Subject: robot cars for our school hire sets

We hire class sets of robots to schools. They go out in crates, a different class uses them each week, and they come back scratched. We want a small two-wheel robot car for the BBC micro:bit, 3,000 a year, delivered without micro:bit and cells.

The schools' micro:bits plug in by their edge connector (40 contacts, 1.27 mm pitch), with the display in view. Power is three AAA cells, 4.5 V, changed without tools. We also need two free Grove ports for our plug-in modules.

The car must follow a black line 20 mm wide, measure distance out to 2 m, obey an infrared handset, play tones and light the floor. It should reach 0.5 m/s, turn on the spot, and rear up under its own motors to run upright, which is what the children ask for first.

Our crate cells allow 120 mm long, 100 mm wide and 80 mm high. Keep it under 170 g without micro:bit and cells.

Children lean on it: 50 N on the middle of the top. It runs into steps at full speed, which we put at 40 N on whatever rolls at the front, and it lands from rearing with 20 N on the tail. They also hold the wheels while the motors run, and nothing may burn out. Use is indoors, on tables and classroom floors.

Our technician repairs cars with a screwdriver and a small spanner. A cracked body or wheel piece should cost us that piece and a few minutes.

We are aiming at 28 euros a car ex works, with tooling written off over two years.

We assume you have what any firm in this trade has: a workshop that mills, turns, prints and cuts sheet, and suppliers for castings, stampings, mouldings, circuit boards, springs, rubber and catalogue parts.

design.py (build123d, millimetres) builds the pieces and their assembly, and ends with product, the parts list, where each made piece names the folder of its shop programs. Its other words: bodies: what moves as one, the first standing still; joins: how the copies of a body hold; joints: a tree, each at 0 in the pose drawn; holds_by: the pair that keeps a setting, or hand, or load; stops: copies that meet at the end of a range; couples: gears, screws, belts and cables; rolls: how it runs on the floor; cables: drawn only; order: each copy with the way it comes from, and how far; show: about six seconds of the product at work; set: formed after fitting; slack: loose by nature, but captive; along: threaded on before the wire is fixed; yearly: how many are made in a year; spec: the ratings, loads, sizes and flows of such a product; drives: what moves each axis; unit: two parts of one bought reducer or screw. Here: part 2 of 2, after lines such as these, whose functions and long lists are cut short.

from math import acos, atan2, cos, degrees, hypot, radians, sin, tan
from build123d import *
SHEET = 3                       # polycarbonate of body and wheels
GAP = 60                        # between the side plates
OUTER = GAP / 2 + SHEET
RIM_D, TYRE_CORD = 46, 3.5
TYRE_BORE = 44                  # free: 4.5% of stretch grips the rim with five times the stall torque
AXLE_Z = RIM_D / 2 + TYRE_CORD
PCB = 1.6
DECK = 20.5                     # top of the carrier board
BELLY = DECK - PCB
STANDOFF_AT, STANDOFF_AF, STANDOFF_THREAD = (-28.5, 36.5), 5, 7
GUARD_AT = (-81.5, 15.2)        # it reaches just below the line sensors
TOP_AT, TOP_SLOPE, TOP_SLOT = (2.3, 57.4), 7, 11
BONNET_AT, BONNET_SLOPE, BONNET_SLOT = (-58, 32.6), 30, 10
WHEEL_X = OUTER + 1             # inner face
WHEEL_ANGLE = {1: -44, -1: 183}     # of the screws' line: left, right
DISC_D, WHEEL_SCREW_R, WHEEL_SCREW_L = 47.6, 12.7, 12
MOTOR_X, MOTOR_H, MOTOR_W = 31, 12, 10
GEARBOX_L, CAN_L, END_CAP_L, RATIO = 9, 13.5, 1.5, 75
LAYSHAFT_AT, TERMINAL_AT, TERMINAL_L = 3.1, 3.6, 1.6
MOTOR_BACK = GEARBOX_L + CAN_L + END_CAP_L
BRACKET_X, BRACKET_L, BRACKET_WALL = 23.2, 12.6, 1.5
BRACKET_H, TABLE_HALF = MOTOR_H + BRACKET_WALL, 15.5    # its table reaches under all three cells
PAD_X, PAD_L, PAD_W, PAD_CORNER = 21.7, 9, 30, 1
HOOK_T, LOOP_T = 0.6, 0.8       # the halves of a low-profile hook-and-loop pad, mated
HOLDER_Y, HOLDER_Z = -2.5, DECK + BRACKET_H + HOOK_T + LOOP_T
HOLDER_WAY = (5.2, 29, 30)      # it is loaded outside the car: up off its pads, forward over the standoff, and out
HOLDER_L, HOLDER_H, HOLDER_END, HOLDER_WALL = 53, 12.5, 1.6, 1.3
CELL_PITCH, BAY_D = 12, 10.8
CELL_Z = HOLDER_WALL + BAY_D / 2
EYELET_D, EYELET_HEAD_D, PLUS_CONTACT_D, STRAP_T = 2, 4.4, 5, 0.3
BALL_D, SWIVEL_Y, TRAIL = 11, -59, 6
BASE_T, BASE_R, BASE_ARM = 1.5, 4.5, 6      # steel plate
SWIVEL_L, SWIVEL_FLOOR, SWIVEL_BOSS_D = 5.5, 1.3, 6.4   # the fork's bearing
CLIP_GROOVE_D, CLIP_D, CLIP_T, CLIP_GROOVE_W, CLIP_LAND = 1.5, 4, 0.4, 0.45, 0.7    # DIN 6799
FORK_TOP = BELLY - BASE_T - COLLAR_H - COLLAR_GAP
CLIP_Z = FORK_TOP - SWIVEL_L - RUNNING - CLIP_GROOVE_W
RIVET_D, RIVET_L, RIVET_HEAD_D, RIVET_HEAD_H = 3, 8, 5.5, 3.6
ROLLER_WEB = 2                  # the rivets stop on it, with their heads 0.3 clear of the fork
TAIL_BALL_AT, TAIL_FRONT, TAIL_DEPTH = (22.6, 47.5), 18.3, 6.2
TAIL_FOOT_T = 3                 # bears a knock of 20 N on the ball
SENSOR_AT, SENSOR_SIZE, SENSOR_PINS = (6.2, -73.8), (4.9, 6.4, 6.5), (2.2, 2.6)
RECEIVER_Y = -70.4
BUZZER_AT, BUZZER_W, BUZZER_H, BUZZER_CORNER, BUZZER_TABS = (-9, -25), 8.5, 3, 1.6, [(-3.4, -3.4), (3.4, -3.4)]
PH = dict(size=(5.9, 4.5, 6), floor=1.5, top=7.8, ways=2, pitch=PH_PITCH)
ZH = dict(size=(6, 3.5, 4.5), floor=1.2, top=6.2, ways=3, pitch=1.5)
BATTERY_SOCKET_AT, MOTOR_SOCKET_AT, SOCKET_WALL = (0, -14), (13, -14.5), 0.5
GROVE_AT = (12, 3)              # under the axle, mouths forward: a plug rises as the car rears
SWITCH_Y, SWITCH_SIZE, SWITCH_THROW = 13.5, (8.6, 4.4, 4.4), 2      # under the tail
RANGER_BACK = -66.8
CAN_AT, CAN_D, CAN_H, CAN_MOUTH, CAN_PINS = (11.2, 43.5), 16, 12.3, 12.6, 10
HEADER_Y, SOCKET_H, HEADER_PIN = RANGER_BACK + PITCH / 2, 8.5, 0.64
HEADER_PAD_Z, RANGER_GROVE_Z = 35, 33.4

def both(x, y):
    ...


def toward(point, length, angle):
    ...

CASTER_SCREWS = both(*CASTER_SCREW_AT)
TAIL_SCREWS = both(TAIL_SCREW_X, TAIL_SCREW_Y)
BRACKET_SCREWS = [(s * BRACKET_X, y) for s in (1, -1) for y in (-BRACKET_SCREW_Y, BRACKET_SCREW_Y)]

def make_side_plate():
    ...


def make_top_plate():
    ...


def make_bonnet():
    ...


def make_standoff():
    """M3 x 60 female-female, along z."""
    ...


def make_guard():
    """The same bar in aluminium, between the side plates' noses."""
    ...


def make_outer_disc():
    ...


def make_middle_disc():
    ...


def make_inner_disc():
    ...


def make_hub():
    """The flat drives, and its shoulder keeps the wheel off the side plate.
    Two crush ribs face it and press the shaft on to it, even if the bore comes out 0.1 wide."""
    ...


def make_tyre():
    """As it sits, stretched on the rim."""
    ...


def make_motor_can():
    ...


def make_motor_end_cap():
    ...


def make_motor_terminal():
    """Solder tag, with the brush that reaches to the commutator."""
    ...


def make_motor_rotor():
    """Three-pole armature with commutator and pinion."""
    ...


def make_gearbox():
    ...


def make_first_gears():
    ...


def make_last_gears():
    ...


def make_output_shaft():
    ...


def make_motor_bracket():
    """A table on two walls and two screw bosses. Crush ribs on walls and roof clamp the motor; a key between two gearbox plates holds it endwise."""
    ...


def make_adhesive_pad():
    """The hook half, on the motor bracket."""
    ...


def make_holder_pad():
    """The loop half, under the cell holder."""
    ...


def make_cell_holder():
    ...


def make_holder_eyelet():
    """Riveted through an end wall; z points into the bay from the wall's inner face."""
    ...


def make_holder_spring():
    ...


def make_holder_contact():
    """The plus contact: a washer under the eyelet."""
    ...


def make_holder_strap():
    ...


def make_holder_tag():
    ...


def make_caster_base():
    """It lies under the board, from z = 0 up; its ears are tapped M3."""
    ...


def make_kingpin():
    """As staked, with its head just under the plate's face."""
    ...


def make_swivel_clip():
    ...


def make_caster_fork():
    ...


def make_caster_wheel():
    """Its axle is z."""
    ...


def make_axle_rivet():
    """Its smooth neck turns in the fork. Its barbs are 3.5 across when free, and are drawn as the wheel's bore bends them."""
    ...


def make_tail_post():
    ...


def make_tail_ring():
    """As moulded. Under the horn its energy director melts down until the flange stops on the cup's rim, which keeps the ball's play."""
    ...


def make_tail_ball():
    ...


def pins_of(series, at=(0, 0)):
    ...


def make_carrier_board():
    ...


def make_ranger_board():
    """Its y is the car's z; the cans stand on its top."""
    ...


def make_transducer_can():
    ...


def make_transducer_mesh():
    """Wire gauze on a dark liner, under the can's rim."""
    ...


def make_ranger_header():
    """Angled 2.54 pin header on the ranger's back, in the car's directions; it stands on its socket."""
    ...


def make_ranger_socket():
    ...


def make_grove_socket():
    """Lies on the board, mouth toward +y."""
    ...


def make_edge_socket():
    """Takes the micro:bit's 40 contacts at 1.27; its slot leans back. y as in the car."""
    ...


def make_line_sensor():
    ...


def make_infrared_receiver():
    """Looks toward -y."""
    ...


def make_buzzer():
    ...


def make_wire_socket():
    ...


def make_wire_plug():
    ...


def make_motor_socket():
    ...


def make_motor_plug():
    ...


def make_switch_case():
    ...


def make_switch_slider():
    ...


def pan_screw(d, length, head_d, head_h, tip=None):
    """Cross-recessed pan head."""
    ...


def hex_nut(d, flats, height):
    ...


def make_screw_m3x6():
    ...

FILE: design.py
def make_screw_m3x8():
    return pan_screw(3, 8, 5.6, 2.4)


def make_wheel_screw():
    return pan_screw(3, WHEEL_SCREW_L, 5.6, 2.4)


def make_bracket_screw():
    return pan_screw(2.2, 9.5, 4.2, 1.8, tip=(0.2, 1.8))


def make_nut_m3():
    return hex_nut(3, 5.5, 2.4)


# ======== Places. s is 1 on the left (+x) and -1 on the right

SIDES = (1, -1)
FLIP, ROLL_OVER = Rot(180, 0, 0), Rot(0, 180, 0)
SWIVEL = Pos(0, SWIVEL_Y, 0)
TAIL = Pos(0, *TAIL_BALL_AT) * Rot(-90, 0, 0)
RANGER = Pos(0, RANGER_BACK, 0) * Rot(90, 0, 0)
HOLDER = Pos(0, HOLDER_Y, HOLDER_Z)
ROLLER_AT = (0, SWIVEL_Y - TRAIL, BALL_D / 2)
BAYS = [(-CELL_PITCH, 1), (0, -1), (CELL_PITCH, 1)]     # y, and the end that has the spring
TAGS = [(-CELL_PITCH, -1), (CELL_PITCH, 1)]             # plus, minus


def across(s, x, y, z, x_dir=(0, 1, 0)):
    """A frame whose z points out to side s."""
    return Location(Plane((s * x, y, z), x_dir=x_dir, z_dir=(s, 0, 0)))


def wheel(s, x=WHEEL_X):
    return across(s, x, 0, AXLE_Z, (0, *toward((0, 0), 1, WHEEL_ANGLE[s])))


def motor(s):
    return across(s, MOTOR_X, 0, AXLE_Z, (0, 0, 1))


def sloped(at, slope):
    return Pos(0, *at) * Rot(slope, 0, 0) * Pos(0, 0, -SHEET / 2)


def contact(y, end):
    """On the inner face of the holder's end wall, z into the bay."""
    return HOLDER * Location(Plane((end * (HOLDER_L / 2 - HOLDER_END), y, CELL_Z), x_dir=(0, 1, 0), z_dir=(-end, 0, 0)))


if __name__ == "__main__":
    side_plate, outer_disc, middle_disc, inner_disc = make_side_plate(), make_outer_disc(), make_middle_disc(), make_inner_disc()
    hub, tyre, bracket, hooks, loops = make_hub(), make_tyre(), make_motor_bracket(), make_adhesive_pad(), make_holder_pad()
    motor_can, end_cap, terminal, rotor = make_motor_can(), make_motor_end_cap(), make_motor_terminal(), make_motor_rotor()
    gearbox, first_gears, last_gears, output_shaft = make_gearbox(), make_first_gears(), make_last_gears(), make_output_shaft()
    eyelet, spring, strap, tag = make_holder_eyelet(), make_holder_spring(), make_holder_strap(), make_holder_tag()
    can, mesh, grove, sensor = make_transducer_can(), make_transducer_mesh(), make_grove_socket(), make_line_sensor()
    motor_socket, motor_plug, rivet = make_motor_socket(), make_motor_plug(), make_axle_rivet()
    m3x6, m3x8, m3x12, nut_m3, bracket_screw = make_screw_m3x6(), make_screw_m3x8(), make_wheel_screw(), make_nut_m3(), make_bracket_screw()
    plus_contact, outside = make_holder_contact(), Pos(0, 0, -HOLDER_END - STRAP_T)
    assembly = Compound(children=[
        Pos(0, 0, BELLY) * make_carrier_board(),  # Carrier board-1
        *[across(1, x, 0, 0) * side_plate for x in (GAP / 2, -OUTER)],  # Side plate
        sloped(TOP_AT, TOP_SLOPE) * make_top_plate(),  # Top plate-1
        sloped(BONNET_AT, BONNET_SLOPE) * make_bonnet(),  # Bonnet-1
        across(1, 0, *STANDOFF_AT, (0, 0, 1)) * make_standoff(),  # Standoff-1
        across(1, 0, *GUARD_AT, (0, 0, 1)) * make_guard(),  # Guard-1
        *[across(s, OUTER, *STANDOFF_AT) * m3x6 for s in SIDES],  # Screw M3x6
        *[Pos(x, y, DECK) * m3x6 for x, y in CASTER_SCREWS],  # Screw M3x6
        *[across(s, OUTER, *GUARD_AT) * m3x6 for s in SIDES],  # Screw M3x6
        *[Pos(x, y, BELLY) * FLIP * m3x8 for x, y in TAIL_SCREWS],  # Screw M3x8
        *[wheel(s) * inner_disc for s in SIDES],  # Inner disc
        *[wheel(s, WHEEL_X + SHEET) * middle_disc for s in SIDES],  # Middle disc
        wheel(1, WHEEL_X + 3 * SHEET) * FLIP * outer_disc,  # Outer disc-1
        wheel(-1, WHEEL_X + 2 * SHEET) * outer_disc,  # Outer disc-2
        *[wheel(s, WHEEL_X + SHEET) * hub for s in SIDES],  # Hub
        *[wheel(s, WHEEL_X + 1.5 * SHEET) * tyre for s in SIDES],  # Tyre
        *[wheel(s, WHEEL_X + 3 * SHEET) * Pos(*p) * m3x12 for s in SIDES for p in both(WHEEL_SCREW_R, 0)],  # Wheel screw
        *[wheel(s) * Pos(*p) * FLIP * nut_m3 for s in SIDES for p in both(WHEEL_SCREW_R, 0)],  # Nut M3
        *[Pos(x, y, DECK + TAIL_FOOT_T) * nut_m3 for x, y in TAIL_SCREWS],  # Nut M3
        *[motor(s) * motor_can for s in SIDES],  # Motor can
        *[motor(s) * end_cap for s in SIDES],  # Motor end cap
        *[motor(s) * Rot(0, 0, a) * terminal for s in SIDES for a in (0, 180)],  # Motor terminal
        *[motor(s) * rotor for s in SIDES],  # Motor rotor
        *[motor(s) * gearbox for s in SIDES],  # Gearbox
        *[motor(s) * Pos(LAYSHAFT_AT, 0) * first_gears for s in SIDES],  # First gears
        *[motor(s) * Pos(-LAYSHAFT_AT, 0) * last_gears for s in SIDES],  # Last gears
        *[wheel(s, MOTOR_X) * output_shaft for s in SIDES],  # Output shaft
        *[Pos(s * BRACKET_X, 0, DECK) * Rot(0, 0, 90 - 90 * s) * bracket for s in SIDES],  # Motor bracket
        *[Pos(x, y, BELLY) * FLIP * bracket_screw for x, y in BRACKET_SCREWS],  # Bracket screw
        *[Pos(s * PAD_X, 0, DECK + BRACKET_H) * hooks for s in SIDES],  # Adhesive pad
        *[Pos(s * PAD_X, 0, HOLDER_Z - LOOP_T) * loops for s in SIDES],  # Holder pad
        HOLDER * make_cell_holder(),  # Cell holder-1
        *[contact(y, s) * eyelet for y, _ in BAYS for s in SIDES],  # Holder eyelet
        *[contact(y, end) * spring for y, end in BAYS],  # Holder spring
        *[contact(y, -end) * plus_contact for y, end in BAYS],  # Holder contact
        *[contact(-s * CELL_PITCH / 2, s) * outside * strap for s in SIDES],  # Holder strap
        *[contact(y - 2, end) * outside * tag for y, end in TAGS],  # Holder tag
        SWIVEL * Pos(0, 0, BELLY - BASE_T) * make_caster_base(),  # Caster base-1
        SWIVEL * make_kingpin(),  # Kingpin-1
        SWIVEL * make_caster_fork(),  # Caster fork-1
        SWIVEL * Pos(0, 0, CLIP_Z) * make_swivel_clip(),  # Swivel clip-1
        across(1, *ROLLER_AT) * make_caster_wheel(),  # Caster wheel-1
        *[across(s, ROLLER_WEB / 2 + RIVET_L, *ROLLER_AT[1:]) * rivet for s in SIDES],  # Axle rivet
        TAIL * make_tail_post(),  # Tail post-1
        TAIL * make_tail_ring(),  # Tail ring-1
        TAIL * make_tail_ball(),  # Tail ball-1
        Pos(0, 0, DECK) * make_edge_socket(),  # Controller socket-1
        Pos(0, HEADER_Y, DECK) * make_ranger_socket(),  # Ranger socket-1
        Pos(0, RECEIVER_Y, DECK) * make_infrared_receiver(),  # Infrared receiver-1
        Pos(*BUZZER_AT, DECK) * make_buzzer(),  # Buzzer-1
        *[Pos(x, y, BELLY) * FLIP * sensor for x, y in both(*SENSOR_AT)],  # Line sensor
        *[Pos(x, y, BELLY) * FLIP * grove for x, y in both(*GROVE_AT)],  # Grove socket
        Pos(*BATTERY_SOCKET_AT, DECK) * make_wire_socket(),  # Wire socket-1
        Pos(*BATTERY_SOCKET_AT, DECK) * make_wire_plug(),  # Wire plug-1
        *[Pos(x, y, DECK) * motor_socket for x, y in both(*MOTOR_SOCKET_AT)],  # Motor socket
        *[Pos(x, y, DECK) * motor_plug for x, y in both(*MOTOR_SOCKET_AT)],  # Motor plug
        Pos(0, SWITCH_Y, BELLY) * ROLL_OVER * make_switch_case(),  # Power switch-1
        Pos(-SWITCH_THROW / 2, SWITCH_Y, BELLY) * ROLL_OVER * make_switch_slider(),  # Switch slider-1
        RANGER * make_ranger_board(),  # Ranger board-1
        *[RANGER * Pos(x, z, PCB) * can for x, z in both(*CAN_AT)],  # Transducer
        *[RANGER * Pos(x, z, PCB) * mesh for x, z in both(*CAN_AT)],  # Transducer mesh
        RANGER * Pos(0, RANGER_GROVE_Z, PCB) * Rot(0, 0, 180) * grove,  # Grove socket-3
        Pos(0, HEADER_Y, DECK + SOCKET_H) * make_ranger_header(),  # Ranger header-1
    ])


# ======== The product

def copies(name, *numbers):
    return [f"{name}-{n}" for n in numbers]


def made(name, material, finish):
    return {name: {"folder": name.lower().replace(" ", "_"), "material": material, "finish": finish}}


def bought(name, sold_as, material, finish, grams):
    return {name: {"bought": sold_as, "material": material, "finish": finish, "grams": grams}}


def put(names, way, travel=20):
    return {"put": [names] if isinstance(names, str) else names, "from": way, "travel": travel}


def lead(colour, *points):
    return {"d": 1, "finish": f"{colour} plastic", "through": [["chassis", list(at), list(way)] for at, way in points]}


def motor_leads(s):
    """From the two tags of a motor, forward under the holder and down into its plug. Both motors have red on pin 1."""
    tag_x, top = s * (MOTOR_X - MOTOR_BACK - TERMINAL_L / 2), DECK + ZH["top"]
    (red, y), _, (black, _) = pins_of(ZH, (s * MOTOR_SOCKET_AT[0], MOTOR_SOCKET_AT[1]))
    return [lead("red", ((tag_x, -0.75, AXLE_Z + TERMINAL_AT), (0, -1, 0)), ((tag_x + s * 1.3, -6.5, top + 5), (s * 0.7, -1, 0.2)),
                 ((red - s * 1.5, y + 3, top + 4.4), (s * 0.6, -1, -0.4)), ((red, y, top), (0, 0, -1))),
            lead("black", ((tag_x, -0.75, AXLE_Z - TERMINAL_AT), (0, -1, 0)), ((tag_x + s * 0.5, -6.5, AXLE_Z), (s * 0.4, -0.7, 1)),
                 ((black - s * 1.8, y + 2.8, top + 3), (s * 0.7, -1, 0)), ((black, y, top), (0, 0, -1)))]


def battery_leads():
    """Each is 100 long and lies in a loop ahead of the sockets, so that the holder comes out while it stays plugged in."""
    x, z, top = HOLDER_L / 2 + STRAP_T + 0.5, HOLDER_Z + CELL_Z, DECK + PH["top"]
    (plus_y, minus_y), (plus, minus) = (HOLDER_Y + y - 4 for y, _ in TAGS), pins_of(PH, BATTERY_SOCKET_AT)
    return [lead("red", ((-x, plus_y, z), (0, -1, -0.6)), ((-x, -23.5, z - 6.5), (0, -0.2, -1)), ((-22, -24.5, top + 3.3), (1, 0, 0)),
                 ((21, -24.5, top + 3.3), (1, 0, 0)), ((24.5, -21, top + 3.3), (0, 1, 0)), ((21, -17.5, top + 3.5), (-1, 0, 0)),
                 ((3, -16.5, top + 4.2), (-1, 0.4, 0)), ((*plus, top), (0, 0, -1))),
            lead("black", ((x, minus_y, z), (0, -1, -0.8)), ((x + 0.2, -4, z - 4.2), (0, -1, -0.1)), ((x + 0.2, -19, z - 6), (0, -1, -0.3)),
                 ((21, -24.5, top + 5), (-1, 0, 0)), ((-13, -24.5, top + 5), (-1, 0, 0)), ((-16.5, -21, top + 5), (0, 1, 0)),
                 ((-13, -17.5, top + 5.5), (1, 0.1, 0)), ((-2, -15.5, top + 5.5), (1, 0.4, -0.2)), ((*minus, top), (0, 0, -1)))]


def gearmotor(n):
    return [f"{name}-{n}" for name in ("Gearbox", "Motor can", "Motor end cap", "Motor rotor", "First gears", "Last gears", "Output shaft")] \
        + copies("Motor terminal", 2 * n - 1, 2 * n)


def wheel_stack(n):
    return [f"{name}-{n}" for name in ("Inner disc", "Hub", "Middle disc", "Tyre", "Outer disc")]


def wheel_steps(n, s):
    out, pair = [s, 0, 0], (2 * n - 1, 2 * n)
    first, *rest = wheel_stack(n)
    return [{"group": f"wheel {n}", "steps": [{"put": [first]}, *[put(name, out) for name in rest], put(copies("Wheel screw", *pair), out),
                                              put(copies("Nut M3", *pair), [-s, 0, 0])]}, put(f"@wheel {n}", out)]


ABOVE, BELOW, LEFT, RIGHT, AHEAD, BEHIND = [0, 0, 1], [0, 0, -1], [1, 0, 0], [-1, 0, 0], [0, -1, 0], [0, 1, 0]
BLACK, WHITE, IVORY = "#1d1d1f plastic", "#f4f4f0 plastic", "#e9e2c8 plastic"
N20 = "N20 gear motor 3-6 V 0.5 A with 75:1 spur gearbox"
CELL_HOLDER = "battery holder 3 x AAA 4.5 V with 100 mm leads"
HOOK_AND_LOOP = "Velcro hook and loop 9 x 30, self-adhesive"
TRANSDUCER = "ultrasonic transducer 40 kHz 16 mm"
SWITCH = "slide switch SK12D07 SPDT angled 50 V 0.3 A"
WHEELS = (("left", 1, 1), ("right", 2, -1))
HOLDER_PARTS = ["Cell holder-1", *copies("Holder eyelet", *range(1, 7)), *copies("Holder spring", 1, 2, 3), *copies("Holder contact", 1, 2, 3),
                *copies("Holder strap", 1, 2), *copies("Holder tag", 1, 2)]
ON_TOP = ["Controller socket-1", "Ranger socket-1", "Infrared receiver-1", "Buzzer-1", "Wire socket-1", *copies("Motor socket", 1, 2)]
UNDERNEATH = copies("Line sensor", 1, 2) + copies("Grove socket", 1, 2)

product = {
    "name": "Two-wheel robot car for the micro:bit",
    "yearly": 3000,
    "pieces": {
        **made("Carrier board", "FR4", "black plastic"),
        **made("Ranger board", "FR4", "black plastic"),
        **made("Side plate", "PC", BLACK),
        **made("Top plate", "PC", BLACK),
        **made("Bonnet", "PC", BLACK),
        **made("Outer disc", "PC", BLACK),
        **made("Middle disc", "PC", BLACK),
        **made("Inner disc", "PC", BLACK),
        **made("Standoff", "brass C360", "brass"),
        **made("Guard", "aluminium 1050-H14", "aluminium"),
        **made("Hub", "PA6", "#f7861b plastic"),
        **made("Motor bracket", "ABS", BLACK),
        **made("Caster base", "steel DC01", "zinc steel"),
        "Kingpin": {"folder": "kingpin", "material": "cold-heading steel C10C", "finish": "zinc steel", "set": True},
        **made("Caster fork", "acetal (POM)", WHITE),
        **made("Caster wheel", "acetal (POM)", WHITE),
        **made("Tail post", "ABS", WHITE),
        **made("Tail ring", "ABS", WHITE),
        "Tyre": {"bought": f"ORING {TYRE_BORE}x{TYRE_CORD}", "material": "rubber NBR", "finish": "black rubber"},
        # The machine screws have a nylon locking patch, as liquid lockers can crack polycarbonate; it is not drawn
        "Screw M3x8": {"bought": "ISO7045 M3x8", "finish": "chrome"},
        "Screw M3x6": {"bought": "ISO7045 M3x6", "finish": "chrome"},
        "Wheel screw": {"bought": f"ISO7045 M3x{WHEEL_SCREW_L}", "finish": "chrome"},
        "Bracket screw": {"bought": "TAPPING 2.2x9.5"},
        "Swivel clip": {"bought": f"DIN6799 {CLIP_GROOVE_D}"},
        "Nut M3": {"bought": "ISO4032 M3"},
        **bought("Adhesive pad", HOOK_AND_LOOP, "PA6", BLACK, 0.1),
        **bought("Holder pad", HOOK_AND_LOOP, "PA6", BLACK, 0.1),
        **bought("Axle rivet", "nylon barbed push rivet 3 x 8", "PA6", WHITE, 0.1),
        **bought("Tail ball", "acetal ball 11 mm", "acetal (POM)", WHITE, 1),

        **bought("Motor can", N20, "steel DC01", "zinc steel", 3.2),
        **bought("Motor end cap", N20, "PA6", BLACK, 0.2),
        **bought("Motor terminal", N20, "phosphor bronze", "brass", 0.02),
        **bought("Motor rotor", N20, "copper", "copper", 2.4),
        **bought("Gearbox", N20, "brass C260", "brass", 2.3),
        **bought("First gears", N20, "steel C45", "steel", 0.3),
        **bought("Last gears", N20, "steel C45", "steel", 0.3),
        **bought("Output shaft", N20, "steel C45", "steel", 0.9),
        **bought("Cell holder", CELL_HOLDER, "ABS", "#101011 plastic", 6),
        **bought("Holder eyelet", CELL_HOLDER, "brass C260", "brass", 0.1),
        **bought("Holder spring", CELL_HOLDER, "spring steel", "chrome", 0.2),
        **bought("Holder contact", CELL_HOLDER, "brass C260", "brass", 0.04),
        **bought("Holder strap", CELL_HOLDER, "steel DC01", "steel", 0.1),
        **bought("Holder tag", CELL_HOLDER, "brass C260", "brass", 0.05),
        **bought("Controller socket", "micro:bit edge socket, 40 ways, inclined", "PBT-GF30", BLACK, 4),
        **bought("Ranger socket", "pin socket 1 x 4, 2.54 mm", "PBT-GF30", BLACK, 0.3),
        **bought("Ranger header", "pin header 1 x 4, 2.54 mm, angled", "PBT-GF30", BLACK, 0.2),
        **bought("Grove socket", "Grove socket, 4 ways, 2.0 mm, angled", "PA6", WHITE, 0.3),
        **bought("Wire socket", "JST PH socket B2B-PH-K 2 A", "PA6", IVORY, 0.15),
        **bought("Wire plug", "JST PH plug PHR-2 2 A", "PA6", IVORY, 0.1),
        **bought("Motor socket", "JST ZH socket B3B-ZR 1 A", "PA6", IVORY, 0.1),
        **bought("Motor plug", "JST ZH plug ZHR-3 1 A", "PA6", IVORY, 0.05),
        **bought("Infrared receiver", "infrared receiver VS1838 38 kHz 3.3 V", "PC", "#101011 plastic", 0.3),
        **bought("Buzzer", "magnetic buzzer 8.5 mm 5 V 42 ohm", "PPS-GF40", "#26282e plastic", 0.5),
        **bought("Line sensor", "reflective optical sensor ITR20001 20 mA", "PC", BLACK, 0.3),
        **bought("Power switch", SWITCH, "steel DC01", "steel", 0.5),
        **bought("Switch slider", SWITCH, "PA6", BLACK, 0.1),
        **bought("Transducer", TRANSDUCER, "aluminium 1050-H14", "aluminium", 1.7),
        **bought("Transducer mesh", TRANSDUCER, "PA6", "#2c2c2c plastic", 0.3),
    },
    "bodies": {
        "chassis": ["Carrier board-1"],
        **{f"{side} wheel": [*wheel_stack(n), f"Output shaft-{n}", *copies("Wheel screw", 2 * n - 1, 2 * n), *copies("Nut M3", 2 * n - 1, 2 * n)]
           for side, n, _ in WHEELS},
        **{f"{side} rotor": [f"Motor rotor-{n}"] for side, n, _ in WHEELS},
        "caster fork": ["Caster fork-1"],
        "caster wheel": ["Caster wheel-1", *copies("Axle rivet", 1, 2)],
        "tail ball": ["Tail ball-1"],
        "switch slider": ["Switch slider-1"],
    },
    "joins": [
        *[[name, "Carrier board-1", "solder"] for name in ON_TOP + UNDERNEATH + ["Power switch-1"]],
        *[[name, "Ranger board-1", "solder"] for name in copies("Transducer", 1, 2) + ["Grove socket-3", "Ranger header-1"]],
        # Header and plugs are held by their contacts' springs, and pull out by hand
        ["Ranger header-1", "Ranger socket-1", "press"],
        ["Wire plug-1", "Wire socket-1", "press"],
        *[[f"Motor plug-{n}", f"Motor socket-{n}", "press"] for n in (1, 2)],
        *[[f"Motor bracket-{n}", f"Gearbox-{n}", "press"] for n in (1, 2)],      # on crush ribs
        *[[f"Hub-{n}", f"Output shaft-{n}", "press"] for n in (1, 2)],       # on crush ribs
        *[[f"Axle rivet-{n}", "Caster wheel-1", "press"] for n in (1, 2)],      # on barbs
        # The pads' 540 mm2 of hooks hold the loaded holder against 60 times its weight; lifted at its front it peels off with about 10 N
        *[[f"Adhesive pad-{n}", f"Motor bracket-{n}", "glue"] for n in (1, 2)],
        *[[f"Holder pad-{n}", "Cell holder-1", "glue"] for n in (1, 2)],
        ["Kingpin-1", "Caster base-1", "stake"],
        ["Tail ring-1", "Tail post-1", "weld"],     # ultrasonic
    ],
    "joints": [
        *[{"name": f"{side} wheel", "type": "hinge", "on": "chassis", "moves": f"{side} wheel", "at": [s * MOTOR_X, 0, AXLE_Z], "axis": [1, 0, 0]}
          for side, _, s in WHEELS],
        *[{"name": f"{side} rotor", "type": "hinge", "on": "chassis", "moves": f"{side} rotor", "at": [s * (MOTOR_X - GEARBOX_L), 0, AXLE_Z], "axis": [1, 0, 0]}
          for side, _, s in WHEELS],
        # Greased steel in acetal: a side force of 0.07 of its load turns the swivel (0.15 when dry)
        {"name": "caster swivel", "type": "hinge", "on": "chassis", "moves": "caster fork", "at": [0, SWIVEL_Y, FORK_TOP - SWIVEL_L / 2], "axis": [0, 0, 1]},
        {"name": "caster wheel", "type": "hinge", "on": "caster fork", "moves": "caster wheel", "at": list(ROLLER_AT), "axis": [1, 0, 0]},
        {"name": "tail ball", "type": "ball", "on": "chassis", "moves": "tail ball", "at": [0, *TAIL_BALL_AT], "axis": [0, 1, 0], "slack": True},
        {"name": "power", "type": "slide", "on": "chassis", "moves": "switch slider", "at": [0, SWITCH_Y, BELLY - SWITCH_SIZE[2] / 2], "axis": [1, 0, 0],
         "range": [0, SWITCH_THROW], "holds_by": ["Switch slider-1", "Power switch-1"]},
    ],
    "stops": [{"joint": "power", "at": at, "between": ["Switch slider-1", "Power switch-1"]} for at in (0, SWITCH_THROW)],
    "couples": [{"follows": f"{side} rotor", "drive": f"{side} wheel", "ratio": RATIO, "between": [f"Motor rotor-{n}", f"Output shaft-{n}"], "unit": True}
                for side, n, _ in WHEELS],
    "drives": [{"joint": f"{side} wheel", "by": [f"Motor can-{n}", f"Motor rotor-{n}"], "rated": 0.015, "peak": 0.05, "speed": 1290, "brake": False}
               for side, n, _ in WHEELS],
    "rolls": {"along": AHEAD, "wheels": [["left wheel", "Tyre-1"], ["right wheel", "Tyre-2"], ["caster wheel", "Caster wheel-1"]]},

    # Rails: VBAT 4.5 V, 1.5 A, from three AAA cells by the holder's leads, J1, the resettable fuse F1 and MOSFETs back to back,
    #   which block reversed cells. The power switch pulls their gates and is the only stop.
    #   VBAT feeds the DRV8833 motor driver (1.2 A a bridge, limited to 0.74 A), the four LEDs (P8) and the buzzer (P0).
    #   +3V3, 0.2 A, from the AP2112K: micro:bit socket, ranger, line sensors, infrared receiver, Grove ports.
    #   A Schottky diode ahead of it keeps a micro:bit on USB from feeding VBAT, so the switch stops the motors then too.
    # Left motor: bridge B (P13, P14), resettable fuse F2, J2, red and black lead. Right motor: bridge A (P15, P16), F3, J3, likewise.
    #   A motor takes 0.17 A at its rated torque and 0.44 A stalled; its fuse holds 0.2 A and opens on a jammed wheel.
    # Line sensors (P1, P2) and infrared receiver (P11) are soldered on the carrier; the ranger (P12) plugs into it. No brakes or encoders.
    "cables": [*battery_leads(), *motor_leads(1), *motor_leads(-1)],
    "order": [
        {"put": ["Carrier board-1"]},
        put(ON_TOP, ABOVE), put(["Power switch-1", "Switch slider-1"], BELOW), put(UNDERNEATH, BELOW),
        put(gearmotor(1), ABOVE), put(gearmotor(2), ABOVE), put(copies("Motor bracket", 1, 2), ABOVE),
        put(copies("Bracket screw", 1, 2, 3, 4), BELOW), put(copies("Motor plug", 1, 2), ABOVE),
        *[put([f"Adhesive pad-{n}", f"Holder pad-{n}"], ABOVE) for n in (1, 2)],       # each pair is stuck on mated
        {"group": "front caster", "steps": [{"put": ["Caster base-1"]}, put("Kingpin-1", BELOW), put("Caster fork-1", BELOW), put("Swivel clip-1", BEHIND),
                                            put("Caster wheel-1", BELOW), put("Axle rivet-1", LEFT), put("Axle rivet-2", RIGHT)]},
        put("@front caster", BELOW), put(copies("Screw M3x6", 3, 4), ABOVE),
        {"group": "tail caster", "steps": [{"put": ["Tail post-1"]}, put("Tail ball-1", BEHIND), put("Tail ring-1", BEHIND)]},
        put("@tail caster", ABOVE), put(copies("Screw M3x8", 1, 2), BELOW), put(copies("Nut M3", 5, 6), ABOVE),
        put("Bonnet-1", [0, -sin(radians(15)), cos(radians(15))]), put("Side plate-2", RIGHT),
        put("Top plate-1", LEFT, 70), put("Standoff-1", LEFT, 70), put("Guard-1", LEFT, 70), put(copies("Screw M3x6", 2, 6), RIGHT),
        put("Side plate-1", LEFT), put(copies("Screw M3x6", 1, 5), LEFT),
        *wheel_steps(1, 1), *wheel_steps(2, -1),
        # The holder goes into the closed body, as at every change of cells; its plug, on the slack leads, goes first
        put("Wire plug-1", ABOVE), {"put": HOLDER_PARTS, "path": [[0, 0, HOLDER_WAY[0]], [0, -HOLDER_WAY[1], 0], [0, 0, HOLDER_WAY[2]]]},
        {"group": "ranger", "steps": [{"put": ["Ranger board-1"]}, put("Grove socket-3", AHEAD), put("Ranger header-1", BEHIND),
                                      *[put([f"Transducer-{n}", f"Transducer mesh-{n}"], AHEAD) for n in (1, 2)]]},
        put("@ranger", ABOVE, 30),
    ],
    "show": [
        {"move": {"power": SWITCH_THROW}, "seconds": 0.4},
        {"move": {"caster swivel": 180}, "seconds": 0.5},
        {"move": {"roll": 160}, "seconds": 1.8},
        {"move": {"caster swivel": 90}, "seconds": 0.4},
        {"move": {"left wheel": 360, "right wheel": -360}, "seconds": 1.2},
        {"move": {"caster swivel": 0}, "seconds": 0.4},
        {"move": {"roll": 0}, "seconds": 1.6},
    ],
    "spec": {"size": [91, 114, 72], "grams": 157, "volts": 4.5,
             "loads": [{"on": "Tail post-1", "newtons": 20, "way": AHEAD, "at": [0, *TAIL_BALL_AT]},       # it lands from rearing
                       {"on": "Caster wheel-1", "newtons": 40, "way": BEHIND, "at": list(ROLLER_AT)},       # it runs into a step at full speed
                       {"on": "Guard-1", "newtons": 40, "way": BEHIND, "at": [0, *GUARD_AT]},       # the same, with a taller step
                       {"on": "Top plate-1", "newtons": 50, "way": BELOW, "at": [0, *TOP_AT]}]},            # a hand leans on it
}
